**Tracked firefighting robot with water monitor and cameras**

**Who and why**
- Fire brigades need to put water on fires in tunnels, car parks and warehouses that crews can't enter. An operator out of sight drives, looks and aims by radio.

**Business**
- 60 a year.
- Works cost up to €48,000 each; at most €15,000 of tooling in all.

**Size and mass**
- Stowed, nozzle ahead: up to 1,400 long, 850 wide and 1,300 mm high, to pass a 900 mm door.
- Up to 270 kg without hose and payload.
- At least 60 mm clear under the hull.

**Driving**
- 4.5 km/h on the level.
- Drags one 20 m length of charged 75 mm hose on level concrete.
- Climbs 35° stairs and a 150 mm kerb unladen.
- Carries 200 kg on the deck with the water equipment off, up a 20° ramp.
- 24 V, with 1,500 W for driving and aiming.
- 5 hours' duty, a tenth of it at full power.

**Water**
- 2,000 L/min with 7 bar at the nozzle; the waterway bears 12 bar.
- Remote change from jet to fog.
- Aim 180° each way, and from 40° below level to 80° above.
- Full flow at level aim in any direction without tipping.

**Sight**
- Day and thermal view, turning without end, from 40° below level to 80° above.

**Environment and safety**
- IP67. Works close to flames, and may use its own water to keep cool.
- A stop control on the machine that works whatever the software does.

**Service**
- Water equipment and camera unit come off the deck without tools.
- One person can change the energy store.

**Must mate with**
- Storz B hose coupling, lugs 89 mm apart.
- Monitors on the 2 1/2 inch class 150 bolt circle, 139.7 mm.
- Nozzles on 2 1/2 inch NH thread.
- MIL-STD-1913 accessory rails.

**Design reasoning**

**What the jet and the hose ask**

1. **Jet.** At 7 bar water leaves at √(2 × 700,000 / 1,000) = 37.4 m/s. With 33.3 kg/s the push is 1,250 N, the ruling load above the deck.
2. **Traction.** I budget 200 kg for the base, 18.5 for the monitor, 10 for pipework and 8 for the turret: 237 kg, or 2,320 N. With 5% rolling drag, 35° asks 1,430 N. With 200 kg on the deck, and the water equipment still counted, 437 kg on 20° asks 1,670 N. Hose at 5 kg/m and 0.5 friction asks 490 N, or 610 N with rolling drag.

**Two drives inside a narrow hull**

3. **Motors lie lengthwise.** Motor, brake and encoder are 140 + 43 + 24 = 207 mm long. Two in line across the hull need 414 mm before any gearbox; inside there are 386. Even an 850 mm robot would leave only 31 mm a side for the gearbox. So each motor drives through a right-angle 36:1 gearbox.
4. **Torque.** Each 600 W motor gives 1.9 × 36 × 0.92 = 63 N m rated, and 180 N m at the controller's peak. At the belt's 160.5 mm radius, hose asks 49 N m a track, stairs 115 and the laden ramp 134. 3,000 rpm gives 1.40 m/s.
5. **Shaft.** If one track's drive wheels take its whole laden share, 2,140 N, with 1,120 N of belt pull, 2,420 N acts 81.5 mm outside the outer bearing. That is 197 N m, or 47 MPa of bending in the 35 mm shaft. The outer 6207 sees 6.6 kN of its 15 kN static rating, which leaves room for pretension.
6. **Track.** A stock 150 × 72 × 35 rubber track avoids a mould. The front axle stands 180 mm up, above a 150 mm kerb. Fixed rollers would be simpler, but one stone would lift the whole side; a rocker with two roller pairs swings 4° each way. The idler slides 30 mm forward to fit the belt and 15 aft to tension it.

**A hull that can be cut, not tooled**

7. **Screwed plate box.** A welded shell needs fewer sealed screws, but would need machining after welding to bring bearing bores true. I use 12 mm 6061 sides and deck, and solid milled nose and tail. At 60 a year, routing and milling need no dies, which the tooling limit decides.
8. **Two 24 V, 50 Ah packs.** One pack of that energy would weigh 21 kg; two weigh 10.5 kg each. They slide in from the tail onto floating plugs.

**A jet that can tip the robot**

9. **Tipping.** Abeam and level, 1,250 N at 1.013 m gives 1,266 N m; weight gives 2,320 × 0.38 = 882. At the brief's full 270 kg and 850 mm it would give 1,126, still too little. I keep the robot light and add an aim interlock: feed pressure, pan and hull tilt set the lowest allowed aim, with a factor of 1.2.
10. **The jet crosses both axes.** A plain elbow with the jet 125 mm aside would put 156 N m on the pan drive. The gooseneck swings 125 mm out instead, and brings the jet back over the pan axis. The drives then fight only seals, bearings and nozzle weight: an estimated 20 N m in pan and 44 in tilt.
11. **Worm drives.** 5 N m × 46 × 0.33 gives 76 N m. The 2.9° lead angle holds the aim without a brake, and a hand wheel works with the power off. One swivel design serves both axes. Pins stop pan at 183° each way, because its harness runs outside.
12. **Waterway.** The 60.3 × 2 stainless pipe sees 1.2 × 60.3 / 4 = 18 MPa at 12 bar. The nozzle's ring gap of 940 mm² passes 2,000 L/min at a flow factor of 0.95. An actuator slides the sleeve 20 mm between fog and jet.

**Units that lift off**

13. **Cones and hand nuts.** The monitor stands on three cones, the turret on two. The level jet, 556 mm above the cones' shoulders, puts up to 1,250 × 556 / 164 = 4.2 kN on one, 164 mm being the least distance from a cone to the line through the other two. A cone's M10 A4-80 screw yields near 35 kN.
14. **Turret.** A cable loop would stop the view at some angle, so a slip ring passes the pan axis. Each worm gearmotor gives 1.2 × 2.8 × 0.9 = 3 N m; an estimated 0.43 is needed. The turret gears' bosses are 28.2 mm across, so that the keyway runs out through them; at 28.6 it would leave a 0.1 mm sliver.
15. **Heat.** Two rails with ten spray heads wet the robot from its own supply.

**How it is made**

- Milled 6061: nose, tail, drive wheels, rockers, carriers, swivel housings, turret boxes. Pockets are open to a cutter. Milled and turned edges drawn sharp, such as the camera drum's, are broken by 0.2 mm, save at circlip grooves.
- Turned: hubs, spigots, nozzle, posts and cones; 420 stainless drive shafts, ground at the seats; 303 worms.
- Laser-cut, some bent: floor, hatch, tray, cradles, lamp guards, stainless sprockets, silicone gaskets.
- Sand-cast A356, one core each: gooseneck and outlet elbow. Their curved waterways can't be bored, and patterns are cheap. As cast, the gooseneck would clear the tilt motor's cover by only 0.5 mm, less than a sand casting may vary; a flat milled 1 mm deep makes that 1.5 mm and leaves 4.5 mm of wall.
- Hobbed: bronze worm wheels, C45 turret gears.
- TIG-welded stainless: feed line and spray rails.
- Bought: tracks, motors, gearboxes, brakes, bearings, seals, packs, controller, computer, cameras, lamps, radio, actuator, valves and spray heads.

**Cables and hoses**

- Pack current passes a 100 A fuse and a contactor to the track controller. The stop button feeds the coils of contactor, brakes and axis relays, so pressing it drops them all.
- Module cables leave by sealed deck sockets. The monitor's harness lies in a free loop that pays out 170 mm for half a turn.
- Two 18 mm hoses feed the spray rails through hand valves.

**Assembly and service**

1. Build each flank with drive, bogie and idler; screw both to nose and tail, then to the floor.
2. Fit pack bay, tray, cameras, lamps and radio.
3. Work the tracks on and tension them.
4. Screw the deck down; slide in the packs and shut the hatch.
5. Weld and pressure-test the feed line, build the stand, lock it on its cones and add the monitor.
6. Stand the turret on its cones and plug in.

Packs change behind four knobs. The electronics lie under 30 deck screws, the price of a sealed deck.

**Check against the brief**

- Size: met without legs; 1,239 × 760 × 1,140 mm with the nozzle level, ahead and fully out. As the idlers may stand 15 mm further aft, the folded legs may add 146 mm to the length and 90 to the width.
- Mass: met by estimate, 237 kg, without legs and cut-off valve; to be weighed anew with both.
- Clearance: met, 70 mm under the floor's screw heads.
- Speed: met, 5.0 km/h.
- Hose: met within rated torque. Stairs and laden ramp: met on peak torque; grip, balance and heating to be tested. Kerb: to be tested.
- 200 kg on the deck: met; as a line load over 300 mm of deck it gives 27 MPa.
- Power: met, 2 × 600 W plus 2 × 150 W at 24 V.
- Duty: met by estimate; 150 W standing plus 190 W average for drives uses 1.7 of 2.4 kWh.
- Flow and 12 bar: to be tested. Jet to fog: the sleeve changes over remotely in 4 s; both patterns are still to be proved on water.
- Aim range: the drives meet it, 180° each way and −45° to 90°. The aim is missed aft, where the turret and the antennas stand in the way of a jet below level. A level one, 90 mm thick, has its underside at 1,013 − 45 = 968 mm, only 4 mm over the camera head; whether its spray clears must be tested. The buyer must say whether turning the robot will do, as at 40° down the jet would strike the feed pipe even without the turret: at the turret's axis its middle is down to 1,013 − 618 × tan 40° = 494 mm, and the pipe's inlet cone reaches up to 546 mm there.
- Level aim at full flow: missed. At 7 bar the interlock asks an estimated 15° ahead, 40° abeam and 55° aft. Powered fold-out legs must widen its stance to 1.2 × 1,266 / 2,320 = 0.655 m from the centre of mass on every side, and the interlock may allow level aim at full flow only while they are down; 33 kg is left for them and the monitor's cut-off valve together, and the legs' wet grip needs a test.
- View: the turret's axes meet it, endless, −45° to 90°. Straight ahead it is missed in part, because the monitor stands in the way; a day and an infrared camera in the nose look ahead instead. The buyer must say if that will do, as a taller turret would block the aft jet.
- IP67 and heat: to be tested. Stop control: met for the drives, missed for the monitor's water, which the valve below must cut.
- Tool-free removal: met, by hand nuts, knobs and plugs. Pack change: met, 10.5 kg each.
- Interfaces: met as drawn, with Storz B claws 89 mm apart, flange bolts on 139.7 mm, a 77.9 mm 2 1/2 inch NH thread and MIL-STD-1913 rails 21.2 mm wide.
- Cost: not costed; before release the works cost must be added up against €48,000, and patterns and other tooling against €15,000. Stock tracks, two castings, no dies, one swivel design and one axis board used twice serve it.
- Known weak spots: stability rests on a sensor, so a dead one counts as 12 bar. With the stop pressed, the monitor has no power to raise its nozzle, and its hand wheels bypass the interlock. So a spring-closed valve must cut the monitor's water when the stop is pressed, the aim passes the interlock's limit or a second pressure sensor disagrees. It must close soon enough to forestall tipping, yet slowly enough to spare the hose a pressure surge; its closing time must be worked out for both, and tested. The straight-hobbed worm wheels must bed in, so each monitor's drives are run in without water before delivery.

The model that follows has neither the valve nor the legs yet; both, the costing, and the buyer's word on aim and view, hold up its release.

design.py (build123d, millimetres) builds the pieces and their assembly, and ends with product, the parts list, where each made piece names the folder of its shop programs. Its other words: bodies: what moves as one, the first standing still; joins: how the copies of a body hold; joints: a tree, each at 0 in the pose drawn; stops: copies that meet at the end of a range; couples: gears, screws, belts and cables; followers: pushed along until they touch; rolls: how it runs on the floor; cables: drawn only; order: each copy with the way it comes from, and how far; show: about six seconds of the product at work; along: threaded on before the wire is fixed; carries: the load of its use; yearly: how many are made in a year; spec: the ratings, loads, sizes and flows of such a product; drives: what moves each axis; tools: tool points with their payload. Part 1 of 5:

FILE: design.py
"""Tracked firefighting robot with a water monitor and a video turret. x is its left, y points aft, z is up."""

from collections import defaultdict
from functools import cache
from math import acos, asin, atan, atan2, cos, degrees, hypot, pi, radians, sin, sqrt, tan

from build123d import *


# Hull
HULL_HALF, WALL = 205, 12
GASKET, GASKET_SHEET = 1, 1.2  # squeezed and free
INNER_HALF = HULL_HALF - WALL
FLOOR_Z, FLOOR_T, EAVE_Z, DECK_T = 75, 6, 430, 12
SILL_Z, DECK_Z = FLOOR_Z + FLOOR_T + GASKET, EAVE_Z + GASKET + DECK_T
NOSE_Y, TAIL_Y, BROW_Z, BROW_ANGLE, CHIN = -100, 830, 358, 29, 18
MID_Y = (NOSE_Y + TAIL_Y) / 2
EAVE_Y = NOSE_Y + (EAVE_Z - BROW_Z) * tan(radians(BROW_ANGLE))
END_T, LEDGE_Y, LEDGE_Z = 30, -38, 366  # inner faces of nose and tail
SEAM_X = HULL_HALF - WALL / 2
END_SCREWS = [(-54, 405), (-84, 346), (-84, 230), (-84, 115)]
DECK_SCREW_YS, DECK_SCREW_XS, DECK_SCREW_END = [MID_Y + 80 * k for k in range(-5, 6)], (-140, -50, 50, 140), -49
FLOOR_SCREW_YS, FLOOR_SCREW_XS, FLOOR_SCREW_END = [MID_Y + 160 * (k - 2.5) for k in range(6)], (-110, 0, 110), -76
FLANK_RECESS, RECESS_DEPTH = [(52, 406, 10), (78, 352, 10), (494, 294, 12), (450, 406, 10)], 4
RECESS_BEVEL, FLANK_POINT = 3, (638, 377)
LEAD_IN = (0.8, 1.4)  # across and deep: 30 degrees, where an O-ring enters a milled bore
CAMERA_ZS, BEZEL_D, BEZEL_T, BEZEL_CIRCLE, COLLAR_D, COLLAR_L, COLLAR_STEM = (392, 323), 52, 13, 44, 60, 38, 40
EYE_X, EYE_Z = 157, 400
STOP_Y, STOP_Z, STOP_PANEL, GUARD_OFFSET, GUARD_SCREWS = 540, 383, 6, 24, [(20, -15), (20, 15)]
LAMP_X, LAMP_Y, LAMP_Z, LAMP_W, LAMP_H, LAMP_SHEET, LAMP_ARM_T = 280, -38, 428, 120, 70, 2, 5
LAMP_ARM_Y, LAMP_ARM_PITCH, LAMP_ARM_Z, LAMP_SCREW_PITCH, LAMP_LEAD = 15, 24, 400, 40, (44, 404)
RADIO_Y, RADIO_Z, RADIO_W, RADIO_H, RADIO_T, RADIO_LID_T, RADIO_GAP = 723, 402, 130, 164, 32, 4, 33
RADIO_FEET, RADIO_KNOB, RADIO_FEED, ANTENNA_PITCH, ANTENNA_L = [(-40, 8), (40, 8)], (0, -98), (0, -50), 70, 408
RADIO_LUG_T = 11
RADIO_LID_SCREWS = [(s * x, y) for s in (-1, 1) for x, y in ((20, 77), (59, 76), (60, 36), (60, -6), (60, -50), (34, -76))]
CONE_SPOTS, TURRET_Y, TURRET_POST_X = [(0, 2), (-91, 190), (91, 190)], 740, 90
CONE_D, CONE_BASE, CONE_H, CONE_ROOT, CONE_TIP = 60, 14, 20, 32, 26
CONE_PILOT, CONE_PILOT_L, CONE_DOWEL, CONE_DOWEL_Y, CONE_PLAY = 28, 4, 5, 22, 0.2
PANEL_X, PANEL_Y, PANEL_W, PANEL_L, PANEL_T, PANEL_SOCKETS = 118, 458, 88, 108, 4, [(0, -20), (0, 20)]
PANEL_OPENING = (44, 78, 10)
PANEL_SCREWS = [(x * 36, y * 46) for x in (-1, 1) for y in (-1, 1)]
SEAT_Y, SEAT_T, SEAT_BORE, SEAT_CIRCLE = 553, 12, 30, 45
PEG_W, PEG_L, PEG_CHAMFER = 29.6, 22, 2.5  # close across the seat, and 1.2 free fore and aft
RAIL_X, RAIL_Y, RAIL_L, RAIL_SCREW_PITCH = 167, 56, 160, 100

# Inside the hull
RIB_YS, RIB_W, RIB_H, POST_X = (480, 760), 20, 25, 180
PACK_X, PACK_W, PACK_H, PACK_L, PACK_Y, CRADLE_T, CRADLE_SCREW_X = 86, 160, 160, 330, 474, 3, 45
RIB_TOP = FLOOR_Z + FLOOR_T + RIB_H
PACK_Z, PLUG_Z, PLUG_SCREW_PITCH = RIB_TOP + CRADLE_T, 190, 64
PACK_CORNER, PACK_BEVEL, PACK_PAD, PACK_PAD_GAP = 8, 3, (90, 30, 6), 4
PLUG_W, PLUG_H, PLUG_EAR_T, PLUG_FLOAT, PLUG_BUSH_D, PLUG_BUSH_L = 47, 23, 5, 1.2, 6, 6.2
HATCH_W, HATCH_H, HATCH_T, HATCH_Z, HATCH_KNOBS = 340, 168, 10, 190, [(x * 180, y * 60) for x in (-1, 1) for y in (-1, 1)]
HATCH_GAP, HATCH_FOAM = 1.6, 2.5  # the stop washers, and the seal when free
GUIDE_Y, GUIDE_W, GUIDE_T, GUIDE_SCREW_YS = (500, 775), 20, 15, (525, 752)
TRAY_Z, TRAY_T, TRAY_Y, BULKHEAD_T, BULKHEAD_SCREW_X, BULKHEAD_LIP_Y = 285, 4, (250, 775), 4, 150, 445
TRAY_UNITS = {"Motor controller": (0, 335, 200, 130, 32), "Contactor": (-125, 480, 56, 48, 58), "Main fuse": (-20, 475, 70, 30, 30),
              "Converter": (105, 485, 96, 56, 26), "Ethernet switch": (105, 570, 90, 60, 28), "Computer": (85, 690, 140, 110, 50), "Axis relay": (-150, 560, 30, 30, 30)}  # x, y, length, width, height
UNIT_EAR, UNIT_FOOT, VENT_Z, SWITCH_X = 7, 3, 320, -100
SAFETY_BOARD, SAFETY_BOARD_AT, AXIS_BOARD, AXIS_BOARD_AT, BOARD_T, BOARD_INSET, BOARD_LIFT = (100, 80), (-95, 690), (80, 66), (-70, 570), 1.6, 4, 6
BOARD_CORNER, BOARD_HOLE = 2, 3.2
SAFETY_PLUGS = {"supply": (31, -32), "axes": (6, -32), "axes bus": (-5, -33), "contactor": (-15, -33), "stop": (-28, -33), "converter": (43, 0), "computer": (44, 18),
                "turret": (22, 33), "right brake": (-6, 33), "left brake": (-16, 33), "right lamp": (-26, 33), "left lamp": (-36, 33)}
AXIS_PLUGS = {"supply": (0, 27), "bus": (15, 28), "encoders": (-20, 28), "pan": (-22, -26), "tilt": (4, -26), "third": (26, -26)}

# Running gear
TRACK_X, TRACK_W, BELT_T, LUG_H, LINKS = 305, 150, 15, 12, 35
DRIVE_R, IDLER_R, ROLLER_R, WHEELBASE = 153, 99, 56, 837  # the belt then lies on its 35 pitches of 72
BELT_Z = BELT_T + LUG_H
AXLE_Z, IDLER_Z, ROLLER_Z = BELT_Z + DRIVE_R, BELT_Z + IDLER_R, BELT_Z + ROLLER_R
FIRST_LUG_Y, CORE_LEAD, SPROCKET_TEETH, SPROCKET_T = 27, 10, 14, 12
WHEEL_T, WHEEL_GAP, WHEEL_BORE, WHEEL_CIRCLE, SPOKES, SPOKE_W = 14, 86, 84, 96, 6, 24
HUB_D, HUB_BORE, SPROCKET_CIRCLE = 108, 78, 124
SHAFT_D, SHAFT_X, SHAFT_COLLAR, SHAFT_KEYS = 35, (70, 300), (232, 248), ((110, 56), (274, 40))
HOUSING_X, HOUSING_D, HOUSING_SPIGOT, HOUSING_CIRCLE, DRIVE_BEARING_XS = (163, 241), 132, 100, 116, (168, 215)
GEARBOX, GEARBOX_L, GEARBOX_RATIO, MOTOR_L, MOTOR_CIRCLE, BRAKE_L, BRAKE_CIRCLE, ENCODER_CIRCLE = 115, 120, 36, 140, 126, 43, 90, 46
CARRIER_W, SMALL_WHEEL_T, SPACER_T, AXLE_D, AXLE_BOSS_R, CAP_T = 62, 20, 2, 20, 27.5, 7
BOGIE_Y, BOGIE_Z, BOGIE_HALF, BOGIE_SWING, BRACKET_W, TONGUE_T, TONGUE_DROP, PIVOT_D = 289, 133, 94, 4, 72, 33, 18, 16
BRACKET_SCREWS = [(x * 22, y, seat) for x in (-1, 1) for y, seat in ((36, 70), (59, 70), (81, 70))]
BLOCK_Y, BLOCK_L, BLOCK_H, SLIDE_T, SLIDE_RIM, SLIDE_LIP, CARRIER_Y, TENSION_X = 630, 74, 64, 8, 6, 10, 697, 300
SLACKEN, TIGHTEN, TENSION_SCREW_L = CARRIER_Y - BLOCK_Y - BLOCK_L / 2, 15, 130  # the idler goes 30 forward to pass the horns over it, and 15 aft
BLOCK_SCREWS = [(x * 24, y * 21) for x in (-1, 1) for y in (-1, 1)]
CLAMP_SCREWS, CARRIER_SCREWS = [(y, z * 24) for y in (608, 640) for z in (-1, 1)], [(y, z * 24) for y in (707, 727) for z in (-1, 1)]

# Pipework
PIPE_D, PIPE_WALL, PIPE_Z, ELBOW_R, CONE_Y, INLET_L, BRANCH_Y, TEE_Z = 60.3, 2, 507, 76, 670, 120, 305, 590
BRANCH_H, SENSOR_Y = 52, 255  # the pressure transmitter lies on the pipe's left
INLET_THREAD, SPRAY_THREAD = (75.18, 2.309), (16.66, 1.337)  # G 2 1/2 and G 3/8, ISO 228
SPRAY_X, SPRAY_Z, SPRAY_D, SPRAY_BORE, SPRAY_Y, SPRAY_UP_YS, SPRAY_FEED_Y, BOSS_H = 190, 482, 22, 15, (-50, 798), (163, 578), 377, 28
BAR_YS, BAR_T, BAR_Z, BAR_H, BAR_HANGER_X = (120, 602), 8, 457, 16, 45
STRAP_W, STRAP_T, SADDLE_H, SADDLE_SCREW_X, STRAP_SCREW_Z = 54, 1.5, 24, 24, 480
MONITOR_Y, PLATE_Z, PLATE_T, PLATE_R, PEDESTAL_H, PEDESTAL_RING, PIPE_SLOT, PEDESTAL_SCREW_RS = 122, 512, 10, 122, 70, 10, 64, (58, 80)
POST_CIRCLE = 28
FLANGE_D, FLANGE_CIRCLE, PIPE_FLANGE_T, BASE_FLANGE_T = 180, 139.7, 18, 21  # ASME B16.5, 2 1/2 inch class 150 circle
FLANGE_Z = PLATE_Z + PLATE_T + PEDESTAL_H
BASE_Z, BASE_H, LOCK_PIN_Z, LOCK_PIN_ANGLE, COLLAR_LUG_R = FLANGE_Z + PIPE_FLANGE_T, 110, 702, 45, 50

# Monitor
PAN_POSE, PAN_Z, TILT_Z, TILT_X = 14, 834, 1013, -125  # the gooseneck swings so far aside that the jet passes through both axes
SWIVEL_D, SWIVEL_L, SWIVEL_ROOM, SWIVEL_COVER_T, SWIVEL_CIRCLE, NECK_CIRCLE = 116, 68, 98, 10, 107, 75
SPIGOT_D, SPIGOT_NOSE, SPIGOT_TAIL, WATERWAY, SWIVEL_BEARING_ZS, SWIVEL_KEY_Z = 65, 60, 71, 50, (-25, -66), -40
SEAL_BORE, SEAL_ROOT, NOSE_PLAY, NECK_PILOT, NECK_PILOT_L = 60.1, 55.2, 0.2, 86, 2
PAN_STOP, TILT_STOPS = 183, (-46, 91)  # just outside the controller's 180 each way, and its -45 to 90
STOP_PIN, STOP_PIN_L, STOP_PIN_DEPTH, STOP_R, STOP_RIM, STOP_LUG_W, STOP_LUG_T, STOP_GAP, BASE_PIN_ANGLE = 8, 16, 9, 44, 49, 10, 6.5, 0.5, 30
WORM_MODULE, WORM_TEETH, WORM_D, WORM_FACE, WORM_BACKLASH = 2, 46, 40, 14, 0.3
WORM_Y, WORM_Z, WORM_LEAD = -(WORM_MODULE * WORM_TEETH + WORM_D) / 2, -SWIVEL_L / 2, pi * WORM_MODULE
WORM_ANGLE = degrees(atan(WORM_MODULE / WORM_D))
BOX_HALF, BOX_FRONT, WORM_BORE, CAP_CIRCLE, WORM_CAP_T, WORM_SHOULDER, MOTOR_COVER_D, MOTOR_COVER_END = 43, -94, 46, 54, 18, 31, 68, 210
BOX_POCKET, BOX_POCKET_Z, COVER_SEAL_Z, WORM_SEAL = (52, 10, 8), -59, 14.5, (15, 24, 5)
KNOB_SEAT, KNOB_SCREW_Z, MOTOR_LEAD_Z = 63, 72, 32
NECK_D, NECK_ACROSS, NECK_BORE, NECK_FLANGE, NECK_FLANGE_T, NECK_BEND, NECK_LOOP, OUTLET_D, OUTLET_BORE, OUTLET_BEND, OUTLET_LEAD, OUTLET_RUN = 70, 63, 52, 96, 8, 40, 46, 68, 54, 38, 2, 20
HOSE_THREAD, NIPPLE_END, HOSE_GASKET = (77.9, 3.387), 66, (65, 81, 4.8)  # 2 1/2 inch NH and its gasket, NFPA 1963
SPIDER_Z, SPIDER_T, SPIDER_D = NIPPLE_END + 4, 10, 70
BARREL_D, BARREL_SLIDE, BARREL_BORE, BARREL_END, SLEEVE_START, HEAD_START, HEAD_END, SLEEVE_TRAVEL = 87, 82, 58, 334, 174, 262, 358, 20
HEAD_THREAD, HEAD_BORE, HEAD_RIBS, FOG_TEETH, BAFFLE_Z = 100, 90, 12, 36, 334
BAFFLE_LIP = 5.2  # leaves a ring gap of 4, or 940 mm2: 2000 L/min at 7 bar
ACTUATOR_Y, ACTUATOR_MOUNT_Z, ACTUATOR_PIN_Z, BARREL_FLAT, MOUNT_SCREW_PITCH = 88, 117, 276, 42, 38

# Turret
BRIDGE_Z, BRIDGE_T, HOOD_Z, HOOD_T, HOOD_W, HOOD_L, HOOD_H, SPINDLE_CIRCLE, TURRET_PLUG_Z = 616, 6, 638, 4, 92, 86, 72, 44, 672
SKIRT_Z, BEARING_PLATE, BASE_BOX_H, TURRET_X, TURRET_HALF, SKIRT_LIP = 690, 20, 62, (-44, 109), 45, 6
ARM_X, ARM_Z, HEAD_Z, ARM_TOP, ARM_CHAMFER = TURRET_X[1] - BEARING_PLATE, SKIRT_Z + BEARING_PLATE + BASE_BOX_H, 881, 940, 26
SKIRT_SCREWS = [(x, y * 41) for x in (-39, 10, 58, 96) for y in (-1, 1)]
COVER_T, COVER_HALF, COVER_Z, COVER_LUG, COVER_SCREW_ZS, COVER_SCREW_Y, ARM_SCREW_YS = 74, 38.5, 700, 22, (748, 805, 855, 905), 41.8, (-26, 26)
TURRET_MODULE, GEAR_TEETH, PINION_TEETH, GEAR_FACE, JOURNAL_D, MOTOR_LIFT, TURRET_BOARD_Z, TURRET_LEAD = 1, 56, 20, 8, 25, 17, 752, 12.6
JOURNAL_SEAL, SEAL_BOSS_H, SPINDLE_D, TRUNNION_D = (28, 42, 7), 8, 62, 55  # a lip seal to DIN 3760, in a boss as wide as the shaft's neck
PINION_BORE, PINION_FACE, PINION_HUB_D, PINION_HUB_L = 6.02, GEAR_FACE + 1, 16, 6  # slides on the gearmotor's keyed 6 mm shaft, and a set screw holds it
PINION_Z, PINION_SCREW_Z, MOTOR_SHAFT_OUT = BEARING_PLATE + 1.5, PINION_FACE + PINION_HUB_L / 2, 12.5
GEAR_CENTRES = TURRET_MODULE * (GEAR_TEETH + PINION_TEETH) / 2
TURRET_MOTOR_SCREWS = [(GEAR_CENTRES + x, y * 14) for x in (-6, 24) for y in (-1, 1)]
DRUM_R, DRUM_L, DRUM_FLAT, DRUM_WALL, DRUM_LID_T, DRUM_GROOVES, TRUNNION_CIRCLE = 83, 126, 44, 8, 5, 11, 42
DRUM_SCREWS = [(79 * cos(radians(a)), 79 * sin(radians(a))) for a in (0, 45, 90, 270, 315)] + [(4 - DRUM_FLAT, y) for y in (-62, 0, 62)]
FACE_LAMPS, FACE_LENSES, LAMP_BLOCK_T, FACE_T = [(x * 39, y * 45) for x in (-1, 1) for y in (-1, 1)], ((26, 46), (-30, 30)), 12, 8
FACE_SCREWS = [(x * a, b) for x in (-1, 1) for a, b in ((50, 57), (50, -57), (16, 53), (29, 12), (10, -6), (14, -50))]
TURRET_CAMERA_SCREWS = [(x * 29, 26) for x in (-1, 1)] + [(x * 20, -30) for x in (-1, 1)]

# Metric fasteners: pitch, clearance hole; cap head across
PITCH = {3: 0.5, 4: 0.7, 5: 0.8, 6: 1, 8: 1.25, 10: 1.5, 12: 1.75, 16: 2}
CLEAR = {3: 3.4, 4: 4.5, 5: 5.5, 6: 6.6, 8: 9, 10: 11, 12: 13.5, 16: 17.5}
HEAD = {3: 5.5, 4: 7, 5: 8.5, 6: 10, 8: 13, 10: 16, 12: 18, 16: 24}
BEARINGS = {6004: (20, 42, 12), 6207: (35, 72, 17), 6805: (25, 37, 7), 6813: (65, 85, 10), 7202: (15, 35, 11)}
BONDED_SEALS = {6: (6.7, 11, 1), 8: (8.7, 14, 1), 10: (10.7, 16, 1.5)}
PRESSED = {size: round(outside - 0.02, 2) for size, (_, outside, _) in BEARINGS.items()}  # the seat that grips an outer ring
GRIPPING = {size: bore + 0.01 for size, (bore, _, _) in BEARINGS.items()}  # the journal that grips an inner ring
DOWEL_SEAT = {d: round(d - 0.02, 2) for d in (CONE_DOWEL, STOP_PIN)}  # the reamed hole that grips a pin
PX, NX, PY, NY, PZ, NZ = (1, 0, 0), (-1, 0, 0), (0, 1, 0), (0, -1, 0), (0, 0, 1), (0, 0, -1)
SIDES, CUT, UP = (-1, 1), Mode.SUBTRACT, (Align.CENTER, Align.CENTER, Align.MIN)


def contour(corners):
    """A flat face through corners (x, y), or (x, y, radius) where one is rounded."""
    runs = []
    for k, corner in enumerate(corners):
        here = Vector(*corner[:2])
        if len(corner) == 2:
            runs.append([here])
            continue
        back, on = ((Vector(*corners[i % len(corners)][:2]) - here).normalized() for i in (k - 1, k + 1))
        half = acos(back.dot(on)) / 2
        leg, rise = corner[2] / tan(half), corner[2] / sin(half) - corner[2]
        runs.append([here + back * leg, here + (back + on).normalized() * rise, here + on * leg])
    edges = []
    for run, following in zip(runs, runs[1:] + runs[:1]):
        if len(run) == 3:
            edges.append(Edge.make_three_point_arc(*run))
        if (run[-1] - following[0]).length > 1e-6:
            edges.append(Edge.make_line(run[-1], following[0]))
    return Face(Wire(edges))


class Contour(BaseSketchObject):
    """A polygon whose corners may be rounded."""

    def __init__(self, *corners, mode=Mode.ADD):
        super().__init__(contour(corners), mode=mode)


class Turned(BasePartObject):
    """A half section (radius, z), revolved about z."""

    def __init__(self, *corners, mode=Mode.ADD):
        super().__init__(Solid.revolve(Plane.XZ * contour(corners), 360, Axis.Z), mode=mode)


class Teeth(BaseSketchObject):
    """An involute gear of 20 degrees, with a tooth on +x."""

    def __init__(self, module, teeth, backlash):
        pitch_r = module * teeth / 2
        base, root, tip = pitch_r * cos(radians(20)), pitch_r - 1.25 * module, pitch_r + module
        involute = lambda r: tan(acos(min(base / r, 1))) - acos(min(base / r, 1))
        half = lambda r: (pi * module / 2 - backlash) / (2 * pitch_r) + involute(pitch_r) - involute(r)
        flank, edges = (max(root, base), pitch_r, tip), []
        for k in range(teeth):
            spot = lambda r, side, k=k: Vector(r * cos(2 * pi * k / teeth + side * half(r)), r * sin(2 * pi * k / teeth + side * half(r)))
            edges += [Edge.make_three_point_arc(*(spot(r, side) for r in flank)) for side in SIDES]
            edges += [Edge.make_line(spot(tip, -1), spot(tip, 1)), Edge.make_line(spot(root, 1), spot(root, -1, k + 1))]
            edges += [Edge.make_line(spot(root, side), spot(base, side)) for side in SIDES if root < base]
        super().__init__(Face(Wire(edges)))


def drilled(d, depth):
    Turned((0, 0), (d / 2, 0), (d / 2, -depth), (0, -depth), mode=CUT)


def tapped(m, depth, pitch=None):
    """A blind thread, with the tap drill's hole and point under it."""
    pitch = pitch or PITCH[m]
    core, floor = round(m - pitch + 0.001, 1) / 2, depth + 2 * pitch
    Turned((0, 0), (m / 2, 0), (m / 2, -depth), (core, -depth), (core, -floor), (0, -floor - core / tan(radians(59))), mode=CUT)


def dowel_hole(d, depth):
    """Blind; the drill goes 0.5 further than the pin."""
    r = d / 2
    Turned((0, 0), (r, 0), (r, -depth - 0.5), (0, -depth - 0.5 - r / tan(radians(59))), mode=CUT)


def countersunk(m, depth):
    """For a screw to ISO 10642."""
    rim, r = 1.12 * m, CLEAR[m] / 2
    Turned((0, 0), (rim, 0), (r, r - rim), (r, -depth), (0, -depth), mode=CUT)


def counterbored(m, depth, sink):
    rim, r = (HEAD[m] + 1) / 2, CLEAR[m] / 2
    Turned((0, 0), (rim, 0), (rim, -sink), (r, -sink), (r, -depth), (0, -depth), mode=CUT)


def facing(way, *points):
    """Places whose z points along way: a hole goes in against it, a screw's head stands on it."""
    return [Location(Plane(point, z_dir=way)) for point in points]


def circle_of(diameter, count, start=0):
    return [(diameter / 2 * cos(radians(start + 360 * k / count)), diameter / 2 * sin(radians(start + 360 * k / count))) for k in range(count)]


def level(spots, z, way=PZ):
    return facing(way, *[(x, y, z) for x, y in spots])


def top_edges(builder):
    return builder.faces().filter_by(Plane.XY).sort_by(Axis.Z)[-1].outer_wire().edges()


def aft(y):
    """The place at the tail that answers to y at the nose."""
    return 2 * MID_Y - y


def board_holes(size, centre=(0, 0)):
    return [(centre[0] + x * (size[0] / 2 - BOARD_INSET), centre[1] + y * (size[1] / 2 - BOARD_INSET)) for x in SIDES for y in SIDES]


# ---------------------------------------------------------------- Hull

DECK_SCREWS = [(s * SEAM_X, y) for s in SIDES for y in DECK_SCREW_YS] + [(x, y) for y in (DECK_SCREW_END, aft(DECK_SCREW_END)) for x in DECK_SCREW_XS]
FLOOR_SCREWS = [(s * SEAM_X, y) for s in SIDES for y in FLOOR_SCREW_YS] + [(x, y) for y in (FLOOR_SCREW_END, aft(FLOOR_SCREW_END)) for x in FLOOR_SCREW_XS]
FLANK_SCREWS = END_SCREWS + [(aft(y), z) for y, z in END_SCREWS]
ALL_CONES = CONE_SPOTS + [(s * TURRET_POST_X, TURRET_Y) for s in SIDES]
CONE_DOWELS = [(x, y + CONE_DOWEL_Y) for x, y in ALL_CONES]
SEAT_SCREWS, GUIDE_SCREWS = circle_of(SEAT_CIRCLE, 4, 45), [(s * PACK_X, y) for s in SIDES for y in GUIDE_SCREW_YS]
TRAY_POSTS = [(s * POST_X, y) for y in RIB_YS for s in SIDES]
UNIT_SCREWS = [(x + s * (length / 2 + UNIT_EAR), y) for x, y, length, _, _ in TRAY_UNITS.values() for s in SIDES]
TRAY_BOARD_SCREWS = board_holes(SAFETY_BOARD, SAFETY_BOARD_AT) + board_holes(AXIS_BOARD, AXIS_BOARD_AT)
END_PROFILE = [(NOSE_Y + CHIN, SILL_Z), (NOSE_Y, SILL_Z + CHIN), (NOSE_Y, BROW_Z), (EAVE_Y, EAVE_Z)]
EYES = facing((0, -cos(radians(BROW_ANGLE)), sin(radians(BROW_ANGLE))), *[(s * EYE_X, NOSE_Y + (EYE_Z - BROW_Z) * tan(radians(BROW_ANGLE)), EYE_Z) for s in SIDES])


def side_plate(right):
    """x runs aft, y up, z outward."""
    with BuildPart() as plate:
        with BuildSketch():
            Contour(*END_PROFILE, *[(aft(y), z) for y, z in END_PROFILE[::-1]])
        extrude(amount=WALL)
        chamfer(top_edges(plate), 1.5)
        with BuildSketch(Plane.XY.offset(WALL)):
            Contour(*FLANK_RECESS)
        extrude(amount=-RECESS_DEPTH, mode=CUT)
        chamfer(plate.faces().filter_by(Plane.XY).sort_by(Axis.Z)[-1].inner_wires()[0].edges(), RECESS_BEVEL)
        with Locations((0, AXLE_Z, WALL)):
            bore, (across, deep) = HOUSING_SPIGOT / 2, LEAD_IN
            Turned((0, 0), (bore, 0), (bore, deep - WALL), (bore + across, -WALL), (0, -WALL), mode=CUT)
            with Locations(circle_of(HOUSING_CIRCLE, 8)):
                drilled(CLEAR[8], WALL)
        with Locations(level(FLANK_SCREWS, WALL)):
            countersunk(6, WALL)
        with Locations(level([(BOGIE_Y + x, BOGIE_Z + y) for x, y, _ in BRACKET_SCREWS], WALL)):
            drilled(8, WALL)
        with Locations(level([(BLOCK_Y + x, IDLER_Z + y) for x, y in BLOCK_SCREWS], WALL)):
            drilled(CLEAR[10], WALL)
        with Locations(level([(LAMP_ARM_Y + s * LAMP_ARM_PITCH / 2, LAMP_ARM_Z) for s in SIDES], WALL)):
            drilled(6, WALL)
        with Locations((*LAMP_LEAD, WALL)):
            drilled(5.5, WALL)  # the lamp's lead, potted
        with Locations(facing(PY, *[(y, EAVE_Z, WALL / 2) for y in DECK_SCREW_YS]), facing(NY, *[(y, SILL_Z, WALL / 2) for y in FLOOR_SCREW_YS])):
            tapped(5, 14)
        if right:
            with Locations((STOP_Y, STOP_Z, WALL)):
                drilled(22.3, WALL)  # IEC 60947-5-1 panel hole
                with Locations([(s * (GUARD_OFFSET + x), y) for s in SIDES for x, y in GUARD_SCREWS]):
                    drilled(4, WALL)
            with Locations(facing(NZ, (STOP_Y, STOP_Z, 0))):
                drilled(44, WALL - STOP_PANEL)
            with Locations((RADIO_Y, RADIO_Z, WALL)):
                with Locations(*RADIO_FEET):
                    drilled(6, WALL)
                with Locations(RADIO_KNOB):
                    tapped(6, 7.5)
                with Locations(RADIO_FEED):
                    drilled(CLEAR[6], WALL)
            with Locations((*FLANK_POINT, WALL)):
                tapped(5, 7)
            mirror(about=Plane.XY, mode=Mode.REPLACE)
    return plate.part


def make_left_side_plate():
    return side_plate(right=False)


def make_right_side_plate():
    return side_plate(right=True)


def end_plate():
    """What nose and tail have in common."""
    with BuildPart() as plate:
        with BuildSketch(Plane.YZ):
            Contour(*END_PROFILE, (LEDGE_Y, EAVE_Z), (LEDGE_Y, LEDGE_Z), (NOSE_Y + END_T, LEDGE_Z), (NOSE_Y + END_T, SILL_Z))
        extrude(amount=INNER_HALF, both=True)
        with Locations([p for s in SIDES for p in facing((s, 0, 0), *[(s * INNER_HALF, y, z) for y, z in END_SCREWS])]):
            tapped(6, 16)
        with Locations(level([(x, DECK_SCREW_END) for x in DECK_SCREW_XS], EAVE_Z), level([(x, FLOOR_SCREW_END) for x in FLOOR_SCREW_XS], SILL_Z, NZ)):
            tapped(5, 14)
    return plate.part


def make_nose():
    with BuildPart() as nose:
        add(end_plate())
        with BuildSketch(Plane.XZ.offset(-NOSE_Y - END_T)):
            with Locations((0, 200)):
                RectangleRounded(330, 180, 12)  # lightening pocket
        extrude(amount=18, mode=CUT)
        with Locations(facing(NY, (0, NOSE_Y, CAMERA_ZS[0]))):
            drilled(COLLAR_D + 0.2, COLLAR_L)
            drilled(COLLAR_STEM, LEDGE_Y - NOSE_Y)
        with Locations(Plane.XZ * Pos(0, CAMERA_ZS[1], -NOSE_Y)):
            drilled(32, END_T)
            with Locations(circle_of(BEZEL_CIRCLE, 6)):
                tapped(3, 9)
        with Locations(EYES):
            tapped(10, 20)
    return nose.part


def make_tail():
    """The nose's twin, with a funnel for each pack whose sill is level with the cradle"""
    with BuildPart() as tail:
        add(end_plate())
        with BuildSketch(Plane.XZ.offset(-NOSE_Y)):
            with Locations([(s * PACK_X, PACK_Z) for s in SIDES]):
                RectangleRounded(PACK_W + 1, PACK_H + 1.5, PACK_CORNER - 0.5, align=(Align.CENTER, Align.MIN))
        extrude(amount=-END_T, mode=CUT)
        chamfer([edge for mouth in tail.faces().filter_by(Plane.XZ).sort_by(Axis.Y)[0].inner_wires() for edge in mouth.edges()], PACK_BEVEL)
        with Locations(facing(NY, *[(x, NOSE_Y, HATCH_Z + z) for x, z in HATCH_KNOBS])):
            tapped(6, 16)
        with Locations(facing(NY, (0, NOSE_Y, VENT_Z))):
            drilled(12, END_T)
        with Locations(facing(NY, (-SWITCH_X, NOSE_Y, VENT_Z))):
            drilled(16, END_T)
    return tail.part


def make_floor():
    with BuildPart() as floor:
        with BuildSketch():
            with Locations((0, MID_Y)):
                RectangleRounded(2 * HULL_HALF, TAIL_Y - NOSE_Y - 2 * CHIN, 2)
        extrude(amount=FLOOR_T)
        with Locations(level(FLOOR_SCREWS, 0, NZ)):
            countersunk(5, FLOOR_T)
        with Locations(level(TRAY_POSTS, 0, NZ)):
            drilled(CLEAR[6], FLOOR_T)
    return floor.part


def hull_gasket(front, width, screws):
    with BuildPart() as gasket:
        with BuildSketch():
            with Locations((0, MID_Y)):
                RectangleRounded(2 * HULL_HALF, 2 * (MID_Y - front), 2)
                RectangleRounded(2 * INNER_HALF, 2 * (MID_Y - front - width), 2, mode=CUT)
            with Locations(screws):
                Circle(CLEAR[5] / 2, mode=CUT)
        extrude(amount=GASKET_SHEET)
    return gasket.part


def make_floor_gasket():
    return hull_gasket(NOSE_Y + CHIN, END_T - CHIN, FLOOR_SCREWS)


def make_deck_gasket():
    return hull_gasket(round(EAVE_Y), LEDGE_Y - round(EAVE_Y), DECK_SCREWS)


def make_deck():
    with BuildPart() as deck:
        with BuildSketch():
            with Locations((0, MID_Y)):
                RectangleRounded(2 * HULL_HALF, 2 * (MID_Y - round(EAVE_Y)), 3)
        extrude(amount=DECK_T)
        chamfer(top_edges(deck), 1.5)
        with BuildSketch(Plane.XY.offset(DECK_T)):
            with Locations([(s * PANEL_X, PANEL_Y) for s in SIDES]):
                RectangleRounded(PANEL_W + 0.6, PANEL_L + 0.6, 6.3)
        extrude(amount=-PANEL_T, mode=CUT)
        with BuildSketch():
            with Locations([(s * PANEL_X, PANEL_Y) for s in SIDES]):
                RectangleRounded(*PANEL_OPENING)
        extrude(amount=DECK_T, mode=CUT)
        with Locations(level(DECK_SCREWS, DECK_T)):
            countersunk(5, DECK_T)
        with Locations(level(ALL_CONES, DECK_T)):
            drilled(CLEAR[10], DECK_T)
            drilled(CONE_PILOT, CONE_PILOT_L + 0.5)
        with Locations(level(CONE_DOWELS, DECK_T)):
            dowel_hole(DOWEL_SEAT[CONE_DOWEL], CONE_DOWEL)
        with Locations(level([(s * PANEL_X + x, PANEL_Y + y) for s in SIDES for x, y in PANEL_SCREWS], DECK_T),
                       level([(s * RAIL_X, RAIL_Y + e * RAIL_SCREW_PITCH / 2) for s in SIDES for e in SIDES], DECK_T)):
            drilled(4, DECK_T)
        with Locations(level([(x, SEAT_Y + y) for x, y in SEAT_SCREWS], DECK_T)):
            drilled(6, DECK_T)
    return deck.part


def make_socket_panel():
    with BuildPart() as panel:
        with BuildSketch():
            RectangleRounded(PANEL_W, PANEL_L, 6)
        extrude(amount=PANEL_T)
        with Locations(level(PANEL_SOCKETS, PANEL_T)):
            drilled(24.5, PANEL_T)
        with Locations(level(PANEL_SCREWS, PANEL_T)):
            countersunk(4, PANEL_T)
    return panel.part


def make_panel_gasket():
    with BuildPart() as gasket:
        with BuildSketch():
            RectangleRounded(PANEL_W, PANEL_L, 6)
            RectangleRounded(*PANEL_OPENING, mode=CUT)
            with Locations(PANEL_SCREWS):
                Circle(CLEAR[4] / 2, mode=CUT)
        extrude(amount=GASKET_SHEET)
    return gasket.part


def make_pipe_seat():
    """The pipe saddle's peg drops into it, and passes the hose's side pull to the deck."""
    r, bore = CONE_D / 2, SEAT_BORE / 2
    with BuildPart() as seat:
        Turned((bore, 0), (r, 0), (r, SEAT_T - 1.5), (r - 1.5, SEAT_T), (bore + 1, SEAT_T), (bore, SEAT_T - 1))
        with Locations(level(SEAT_SCREWS, SEAT_T)):
            countersunk(6, SEAT_T)
    return seat.part


def make_module_cone():
    """A lock nut runs on its M60 x 2 rim; its taper leads a module's post down on its shoulder. A pilot and a dowel hold it in the deck."""
    r, top, pilot = CONE_D / 2, CONE_BASE + CONE_H, CONE_PILOT / 2 - 0.03
    with BuildPart() as cone:
        Turned((5, -CONE_PILOT_L), (pilot - 0.8, -CONE_PILOT_L), (pilot, 0.8 - CONE_PILOT_L), (pilot, 0), (r - 1.5, 0), (r, 1.5), (r, CONE_BASE - 1.5), (r - 1.5, CONE_BASE),
               (CONE_ROOT / 2, CONE_BASE), (CONE_TIP / 2, top - 1), (CONE_TIP / 2 - 1, top), (5, top))
        with Locations(facing(NZ, (0, CONE_DOWEL_Y, 0))):
            dowel_hole(CONE_DOWEL + 0.2, CONE_DOWEL + 0.5)
    return cone.part


def make_camera_collar():
    r, stem, end = COLLAR_D / 2, COLLAR_STEM / 2 - 0.02, NOSE_Y - LEDGE_Y
    with BuildPart() as collar:
        Turned((16, 0), (r - 2, 0), (r, -2), (r, -COLLAR_L), (stem, -COLLAR_L), (stem, end + 1), (stem - 1, end), (16, end))
        with Locations(circle_of(BEZEL_CIRCLE, 6)):
            tapped(3, 9)
    return collar.part


def make_camera_bezel():
    r = BEZEL_D / 2
    with BuildPart() as bezel:
        Turned((18.1, 0), (r, 0), (r, BEZEL_T - 0.6), (r - 0.6, BEZEL_T), (16.5, BEZEL_T), (15, BEZEL_T - 1.5), (15, 10), (18.1, 10))
        with Locations(level(circle_of(BEZEL_CIRCLE, 6), BEZEL_T)):
            countersunk(3, BEZEL_T)
    return bezel.part


def make_stop_guard():
    """x runs away from the button, z out from the flank."""
    with BuildPart() as guard:
        with BuildSketch(Plane.XZ):
            Contour((0, 0), (28, 0), (28, 10), (13, 10, 3.5), (8, 30, 2), (0, 30, 2))
        extrude(amount=24, both=True)
        with Locations(level(GUARD_SCREWS, 10)):
            counterbored(4, 10, 3)
    return guard.part


def make_lamp_guard():
    """A shelf, a slotted front and a visor, bent from one sheet; y runs aft from the front."""
    t, h = LAMP_SHEET, LAMP_H
    with BuildPart() as guard:
        with BuildSketch(Plane.YZ):
            Contour((76, 0), (76, t), (t, t, t), (t, h - t, t), (36, h - t), (36, h), (0, h, 2 * t), (0, 0, 2 * t))
        extrude(amount=LAMP_W / 2, both=True)
        with BuildSketch(Plane.XZ):
            with Locations((0, h / 2)):
                with GridLocations(13, 1, 11, 1):
                    Rectangle(160, 6.5, rotation=45)
                Rectangle(LAMP_W - 10, h - 16, mode=Mode.INTERSECT)
        extrude(amount=-t, mode=CUT)
        with Locations([(s * LAMP_SCREW_PITCH / 2, LAMP_ARM_Y - LAMP_Y, t) for s in SIDES]):
            drilled(CLEAR[6], t)
    return guard.part


def make_lamp_bracket():
    """x runs out from the flank; the lamp stands on z = 0."""
    t, reach, drop = LAMP_ARM_T, LAMP_X - HULL_HALF, LAMP_Z - LAMP_ARM_Z
    with BuildPart() as bracket:
        with BuildSketch(Plane.XZ):
            Contour((0, -drop - 12), (t, -drop - 12), (t, -t, 6), (reach + 32, -t), (reach + 32, 0), (0, 0, 6 + t))
        extrude(amount=22, both=True)
        with Locations([(reach + s * LAMP_SCREW_PITCH / 2, 0, 0) for s in SIDES], facing(PX, *[(t, s * LAMP_ARM_PITCH / 2, -drop) for s in SIDES])):
            drilled(CLEAR[6], t)
    return bracket.part


def radio_outline(inset, radius):
    x, y, corner = RADIO_W / 2 - inset, RADIO_H / 2 - inset, 30 - 0.6 * inset
    return [(x, y, radius), (-x, y, radius), (-x, corner - y, radius), (corner - x, -y, radius), (x - corner, -y, radius), (x, corner - y, radius)]


def make_radio_box():
    with BuildPart() as box:
        with BuildSketch():
            Contour(*radio_outline(0, 5))
        extrude(amount=RADIO_T)
        with BuildSketch():
            Contour((-31, 2 - RADIO_H / 2), (-31, -RADIO_H / 2), (-25, -RADIO_H / 2, 9.5), (0, RADIO_KNOB[1] - 26, 14), (25, -RADIO_H / 2, 9.5), (31, -RADIO_H / 2), (31, 2 - RADIO_H / 2))
        extrude(amount=RADIO_LUG_T)
        with BuildSketch(Plane.XY.offset(4)):
            Contour(*radio_outline(10, 8))
        extrude(amount=RADIO_T, mode=CUT)
        with Locations(level(RADIO_LID_SCREWS, RADIO_T)):
            tapped(3, 8)
        with Locations(level([*RADIO_FEET, RADIO_FEED, RADIO_KNOB], RADIO_LUG_T)):
            drilled(CLEAR[6], RADIO_LUG_T)
        with Locations(facing(PY, *[(s * ANTENNA_PITCH / 2, RADIO_H / 2, 18) for s in SIDES])):
            drilled(12, 10)
    return box.part


def make_radio_lid():
    with BuildPart() as lid:
        with BuildSketch():
            Contour(*radio_outline(0, 5))
        extrude(amount=RADIO_LID_T)
        with Locations(level(RADIO_LID_SCREWS, RADIO_LID_T)):
            countersunk(3, RADIO_LID_T)
    return lid.part


def make_radio_gasket():
    with BuildPart() as gasket:
        with BuildSketch():
            Contour(*radio_outline(0, 5))
            Contour(*radio_outline(10, 8), mode=CUT)
            with Locations(RADIO_LID_SCREWS):
                Circle(CLEAR[3] / 2, mode=CUT)
        extrude(amount=GASKET_SHEET)
    return gasket.part


def make_radio_spacer():
    with BuildPart() as spacer:
        Turned((CLEAR[6] / 2, 0), (10, 0), (10.5, 0.5), (10.5, RADIO_GAP - 0.5), (10, RADIO_GAP), (CLEAR[6] / 2, RADIO_GAP))
    return spacer.part


def hatch_plate(thickness, hole, opening):
    with BuildPart() as plate:
        with BuildSketch():
            RectangleRounded(2 * INNER_HALF, HATCH_H + 14, 8)
            with Locations(HATCH_KNOBS):
                Circle(hole / 2, mode=CUT)
            if opening:
                RectangleRounded(HATCH_W, HATCH_H, 8, mode=CUT)
        extrude(amount=thickness)
    return plate.part


def make_hatch():
    return hatch_plate(HATCH_T, CLEAR[6], opening=False)


def make_hatch_gasket():
    return hatch_plate(HATCH_FOAM, 12.5, opening=True)


def make_pack_pad():
    """On the hatch; it presses a pack's handle, and so the pack on its plug."""
    with BuildPart() as pad:
        with BuildSketch():
            RectangleRounded(*PACK_PAD[:2], 4)
        extrude(amount=PACK_PAD[2])
    return pad.part


def make_floor_rib():
    with BuildPart() as rib:
        Box(2 * INNER_HALF - 4, RIB_W, RIB_H, align=UP)
        with Locations([(s * POST_X, 0, RIB_H) for s in SIDES]):
            drilled(CLEAR[6], RIB_H)
        with Locations([(s * PACK_X + e * CRADLE_SCREW_X, 0, RIB_H) for s in SIDES for e in SIDES]):
            tapped(4, 11)
        with Locations(facing(NY, *[(s * BULKHEAD_SCREW_X, -RIB_W / 2, RIB_H / 2) for s in SIDES])):
            drilled(5, RIB_W)
    return rib.part


def make_pack_cradle():
    """y runs aft from the front rib's middle. It is wider than the tail's funnel, so a pack can't butt its walls."""
    t, half, span = CRADLE_T, PACK_W / 2 + 1, RIB_YS[1] - RIB_YS[0]
    with BuildPart() as cradle:
        with BuildSketch(Plane.XZ.offset(RIB_W / 2 - 2)):
            Contour((-half - t, 40), (-half - t, 0, 4 + t), (half + t, 0, 4 + t), (half + t, 40), (half, 40), (half, t, 4), (-half, t, 4), (-half, 40))
        extrude(amount=-span - 44)
        with Locations([(s * CRADLE_SCREW_X, y, t) for s in SIDES for y in (0, span)]):
            countersunk(4, t)
    return cradle.part


def make_pack_guide():
    """Hangs under the tray, 1 above the pack, and keeps it in its cradle."""
    start, end = GUIDE_Y
    with BuildPart() as guide:
        with BuildSketch(Plane.YZ):
            Contour((start, 0), (start, -GUIDE_T), (end - GUIDE_T, -GUIDE_T), (end, 0))
        extrude(amount=GUIDE_W / 2, both=True)
        with Locations([(0, y) for y in GUIDE_SCREW_YS]):
            tapped(4, 10)
    return guide.part


def make_bulkhead():
    """Its back face is y = 0; the tray lies on its lip."""
    t, lip = BULKHEAD_T, BULKHEAD_LIP_Y - RIB_YS[0] + RIB_W / 2
    with BuildPart() as bulkhead:
        with BuildSketch(Plane.YZ):
            Contour((0, SILL_Z + 1), (0, TRAY_Z, 6 + t), (lip - 12, TRAY_Z), (lip - 12, TRAY_Z - t), (-t, TRAY_Z - t, 6), (-t, SILL_Z + 1))
        extrude(amount=POST_X - 10, both=True)
        with BuildSketch(Plane.XZ):
            with Locations([(s * PACK_X, PLUG_Z) for s in SIDES]):
                RectangleRounded(PLUG_W + 2 * PLUG_FLOAT + 2, PLUG_H + 2 * PLUG_FLOAT + 2, 3)
            with Locations([(s * BULKHEAD_SCREW_X, RIB_TOP - RIB_H / 2) for s in SIDES]):
                Circle(CLEAR[5] / 2)
            with Locations([(s * PACK_X + e * PLUG_SCREW_PITCH / 2, PLUG_Z) for s in SIDES for e in SIDES]):
                Circle(2)
        extrude(amount=t, mode=CUT)
        with Locations([(s * BULKHEAD_SCREW_X, lip, TRAY_Z) for s in SIDES]):
            drilled(4, t)
    return bulkhead.part


def make_tray_post():
    height = TRAY_Z - RIB_TOP
    with BuildPart() as post:
        Cylinder(7, height, align=UP)
        with Locations(facing(PZ, (0, 0, height)), facing(NZ, (0, 0, 0))):
            tapped(6, 17)
    return post.part


def make_electronics_tray():
    with BuildPart() as tray:
        with BuildSketch():
            with Locations((0, sum(TRAY_Y) / 2)):
                RectangleRounded(2 * INNER_HALF - 4, TRAY_Y[1] - TRAY_Y[0], 8)
            with Locations([(s * PACK_X, 418) for s in SIDES]):
                SlotOverall(70, 26, mode=CUT)  # for the pack leads
            with Locations([(s * 160, 330) for s in SIDES]):
                SlotOverall(70, 30, rotation=90, mode=CUT)  # for the motor leads
            for spots, d in ((TRAY_POSTS, CLEAR[6]), ([(s * BULKHEAD_SCREW_X, BULKHEAD_LIP_Y) for s in SIDES] + GUIDE_SCREWS, CLEAR[4]), (UNIT_SCREWS, 4), (TRAY_BOARD_SCREWS, 3)):
                with Locations(spots):
                    Circle(d / 2, mode=CUT)
        extrude(amount=TRAY_T)
    return tray.part


def circuit_board(size):
    with BuildPart() as board:
        with BuildSketch():
            RectangleRounded(*size, BOARD_CORNER)
            with Locations(board_holes(size)):
                Circle(BOARD_HOLE / 2, mode=CUT)
        extrude(amount=BOARD_T)
    return board.part


def make_safety_board():
    return circuit_board(SAFETY_BOARD)


def make_axis_board():
    return circuit_board(AXIS_BOARD)


# ---------------------------------------------------------------- Running gear; z points outward

def make_bearing_housing():
    (back, nose), (inner, outer), r = HOUSING_X, DRIVE_BEARING_XS, HOUSING_SPIGOT / 2 - 0.06
    seat, width = PRESSED[6207] / 2, BEARINGS[6207][2]
    with BuildPart() as housing:
        Turned((40, back), (HOUSING_D / 2 - 1, back), (HOUSING_D / 2, back + 1), (HOUSING_D / 2, INNER_HALF), (r, INNER_HALF),
               (r, INNER_HALF + 4), (r - 2.3, INNER_HALF + 4), (r - 2.3, INNER_HALF + 8.2), (r, INNER_HALF + 8.2), (r, nose - 2), (r - 2, nose),
               (seat + 1, nose), (seat, nose - 1), (seat, outer), (32, outer), (32, inner + width), (seat, inner + width), (seat, back + 4.5), (seat + 0.5, back + 4), (40, back + 4))
        with Locations(level(circle_of(HOUSING_CIRCLE, 4), INNER_HALF)):
            tapped(8, 17)
        with Locations(level(circle_of(HOUSING_CIRCLE, 4, 45), INNER_HALF)):
            drilled(CLEAR[8], INNER_HALF - back)
    return housing.part


def make_drive_shaft():
    (start, end), (collar, shoulder), r, clip = SHAFT_X, SHAFT_COLLAR, SHAFT_D / 2, DRIVE_BEARING_XS[0]
    with BuildPart() as shaft:
        Turned((0, start), (r - 1, start), (r, start + 1), (r, clip - 1.7), (r - 1, clip - 1.7), (r - 1, clip - 0.1), (r, clip - 0.1), (r, collar), (21.5, collar), (22.5, collar + 2),
               (22.5, shoulder - 1), (21.5, shoulder), (r, shoulder), (r, end - 1), (r - 1, end), (0, end))
        with BuildSketch(Plane.YZ.offset(r - 5)):
            for middle, length in SHAFT_KEYS:
                with Locations((0, middle)):
                    SlotOverall(length, 10, rotation=90)  # DIN 6885 A 10 x 8
        extrude(amount=6, mode=CUT)
        with Locations((0, 0, end)):
            tapped(12, 26)
    return shaft.part

def make_wheel_hub():
    """z = 0 is the track's middle."""
    face, end, pilot, r, bore = WHEEL_GAP / 2, WHEEL_GAP / 2 + WHEEL_T, WHEEL_BORE / 2 - 0.03, HUB_D / 2 - 0.05, SHAFT_D / 2 + 0.025
    floor, seat = SHAFT_X[1] + 1 - TRACK_X, -SPROCKET_T / 2
    with BuildPart() as hub:
        Turned((bore + 1, -end), (pilot - 0.5, -end), (pilot, 0.5 - end), (pilot, -face), (r, -face), (r, seat - 14), (69.5, seat - 14), (69.5, seat), (r, seat), (r, face - 0.5),
               (r - 0.5, face), (pilot, face), (pilot, end - 0.5), (pilot - 0.5, end), (HUB_BORE / 2, end), (HUB_BORE / 2, floor), (bore, floor), (bore, 1 - end))
        with Locations((0, 0, -end)):
            Box(SHAFT_D / 2 + 3.3, 10, floor + end, align=(Align.MIN, Align.CENTER, Align.MIN), mode=CUT)
        with Locations(level(circle_of(WHEEL_CIRCLE, SPOKES), face), level(circle_of(WHEEL_CIRCLE, SPOKES), -face, NZ)):
            tapped(6, 14)
        with Locations(level(circle_of(SPROCKET_CIRCLE, SPOKES), seat)):
            drilled(8, 14)
    return hub.part


def make_hub_washer():
    with BuildPart() as washer:
        with BuildSketch():
            Circle(26)
            Circle(CLEAR[12] / 2, mode=CUT)
        extrude(amount=6)
    return washer.part


def spoke_windows(count, inner, outer, width, corner):
    """The openings between spokes, the first of which lies on +x."""
    with BuildSketch() as windows:
        Circle(outer)
        RegularPolygon(inner, count, major_radius=False, mode=CUT)
        with PolarLocations(0, count):
            Rectangle(outer + 1, width, align=(Align.MIN, Align.CENTER), mode=CUT)
        fillet(windows.vertices(), corner)
    return windows.sketch


def make_drive_wheel():
    r = DRIVE_R - 0.1
    with BuildPart() as wheel:
        Turned((WHEEL_BORE / 2, 0), (r, 0), (r, WHEEL_T - 2), (r - 2, WHEEL_T), (r - 7, WHEEL_T), (r - 7, WHEEL_T - 1.5), (r - 11, WHEEL_T - 1.5), (r - 11, WHEEL_T), (WHEEL_BORE / 2, WHEEL_T))
        extrude(spoke_windows(SPOKES, 56, r - 17, SPOKE_W, 9.5), amount=WHEEL_T, mode=CUT)
        rims = wheel.faces().filter_by(Plane.XY).group_by(Axis.Z)[-1].sort_by(SortBy.AREA)[-1].inner_wires()
        chamfer([edge for rim in rims if len(rim.edges()) > 1 for edge in rim.edges()], 2)
        with Locations(level(circle_of(WHEEL_CIRCLE, SPOKES), WHEEL_T)):
            drilled(CLEAR[6], WHEEL_T)
    return wheel.part


def make_sprocket():
    r = DRIVE_R - 0.5
    with BuildPart() as sprocket:
        with BuildSketch():
            Circle(r)
            with PolarLocations(0, SPROCKET_TEETH, SPROCKET_POSE):
                Contour((r - 5, -17), (r + 13, -9, 4), (r + 13, 9, 4), (r - 5, 17))
            add(spoke_windows(SPOKES, 74, r - 18, SPOKE_W - 2, 10), mode=CUT)
            Circle(HUB_D / 2 + 0.1, mode=CUT)
            with Locations(circle_of(SPROCKET_CIRCLE, SPOKES)):
                Circle(CLEAR[8] / 2, mode=CUT)
        extrude(amount=SPROCKET_T / 2, both=True)
    return sprocket.part


def small_wheel(r, boss, dish):
    """Half section of an idler or roller."""
    bore, face = AXLE_D / 2 + 0.01, SMALL_WHEEL_T
    return [(bore + 0.5, 0), (r, 0, 3), (r, face, 6), (r - 9, face), (r - 9 - dish, face - dish), (boss + dish, face - dish), (boss, face), (bore, face), (bore, 0.5)]


def make_idler_wheel():
    with BuildPart() as wheel:
        Turned(*small_wheel(IDLER_R - 0.1, 22, 3))
        extrude(spoke_windows(5, 31, IDLER_R - 15, 20, 7.5), amount=SMALL_WHEEL_T, mode=CUT)
    return wheel.part


def make_roller():
    with BuildPart() as roller:
        Turned(*small_wheel(ROLLER_R - 0.1, 22, 2))
        with Locations(level(circle_of(70, 8, 22.5), SMALL_WHEEL_T)):
            drilled(12.5, SMALL_WHEEL_T)
    return roller.part


def make_wheel_axle():
    r, shoulder, end = AXLE_D / 2, CARRIER_W / 2 - BEARINGS[6004][2], CARRIER_W / 2 + SPACER_T + SMALL_WHEEL_T - 0.5
    with BuildPart() as axle:
        Turned((0, -end), (r - 0.8, -end), (r, 0.8 - end), (r, -shoulder), (12, -shoulder), (12, shoulder), (r, shoulder), (r, end - 0.8), (r - 0.8, end), (0, end))
        with Locations(facing(PZ, (0, 0, end)), facing(NZ, (0, 0, -end))):
            tapped(8, 17)
    return axle.part


def make_axle_cap():
    with BuildPart() as cap:
        Turned((0, 0), (14.5, 0), (14.5, CAP_T - 1.5), (13, CAP_T), (0, CAP_T))
        with Locations((0, 0, CAP_T)):
            countersunk(8, CAP_T)
    return cap.part


def axle_seats():
    """Two 6004 seats, one from each face; 0.1 of end float."""
    seat, half, depth = PRESSED[6004] / 2, CARRIER_W / 2, BEARINGS[6004][2] + 0.05
    Turned((0, -half), (seat + 0.6, -half), (seat, 0.6 - half), (seat, depth - half), (18, depth - half), (18, half - depth), (seat, half - depth), (seat, half - 0.6), (seat + 0.6, half), (0, half), mode=CUT)


def make_bogie_bracket():
    """x along the hull, y up from the pivot, z out from the flank."""
    back, face = (TRACK_X - HULL_HALF + s * TONGUE_T / 2 for s in SIDES)
    with BuildPart() as bracket:
        with BuildSketch(Plane.ZY):
            Contour((0, 26.5), (back, 26.5, 9.5), (back, -TONGUE_DROP), (face, -TONGUE_DROP), (face, 46), (face - 30, 72), (70, 72), (70, 91), (0, 91))
        extrude(amount=BRACKET_W / 2, both=True)
        with Locations([(x, y, face) for x, y, _ in BRACKET_SCREWS]):
            counterbored(8, face, face - BRACKET_SCREWS[0][2])
        with Locations((0, 0, face)):
            drilled(PIVOT_D + 2, TONGUE_T)
    return bracket.part


def make_rocker():
    """The origin is the pivot; the bracket's tongue meets the floor of the fork at each end of the swing."""
    drop, r = BOGIE_Z - ROLLER_Z, AXLE_BOSS_R
    floor = -round(TONGUE_DROP * cos(radians(BOGIE_SWING)) + BRACKET_W / 2 * sin(radians(BOGIE_SWING)), 1)
    half = [(22, -76, 24), (48, -62, 20), (74, -drop - r, 16), (BOGIE_HALF + r, -drop - r, r), (BOGIE_HALF + r, floor, r), (32, floor, 10)]
    with BuildPart() as rocker:
        with BuildSketch():
            Contour(*half, (0, 40, 18), *[(-x, y, radius) for x, y, radius in half[::-1]])
        extrude(amount=CARRIER_W / 2, both=True)
        with Locations((0, floor + 40)):
            Box(120, 80, TONGUE_T + 1, mode=CUT)
        with Locations([(s * BOGIE_HALF, -drop) for s in SIDES]):
            axle_seats()
        with Locations((0, 0, CARRIER_W / 2)):
            drilled(PIVOT_D, CARRIER_W)
    return rocker.part


def make_bogie_pin():
    r, half = PIVOT_D / 2 - 0.02, CARRIER_W / 2
    with BuildPart() as pin:
        Turned((0, -half - 3), (r - 0.5, -half - 3), (r, -half - 2.5), (r, -half - 1.1), (7.6, -half - 1.1), (7.6, -half), (r, -half), (r, half - 13), (r + 0.035, half - 12), (r + 0.035, half), (10.5, half), (10.5, half + 1), (9.5, half + 2), (0, half + 2))
    return pin.part
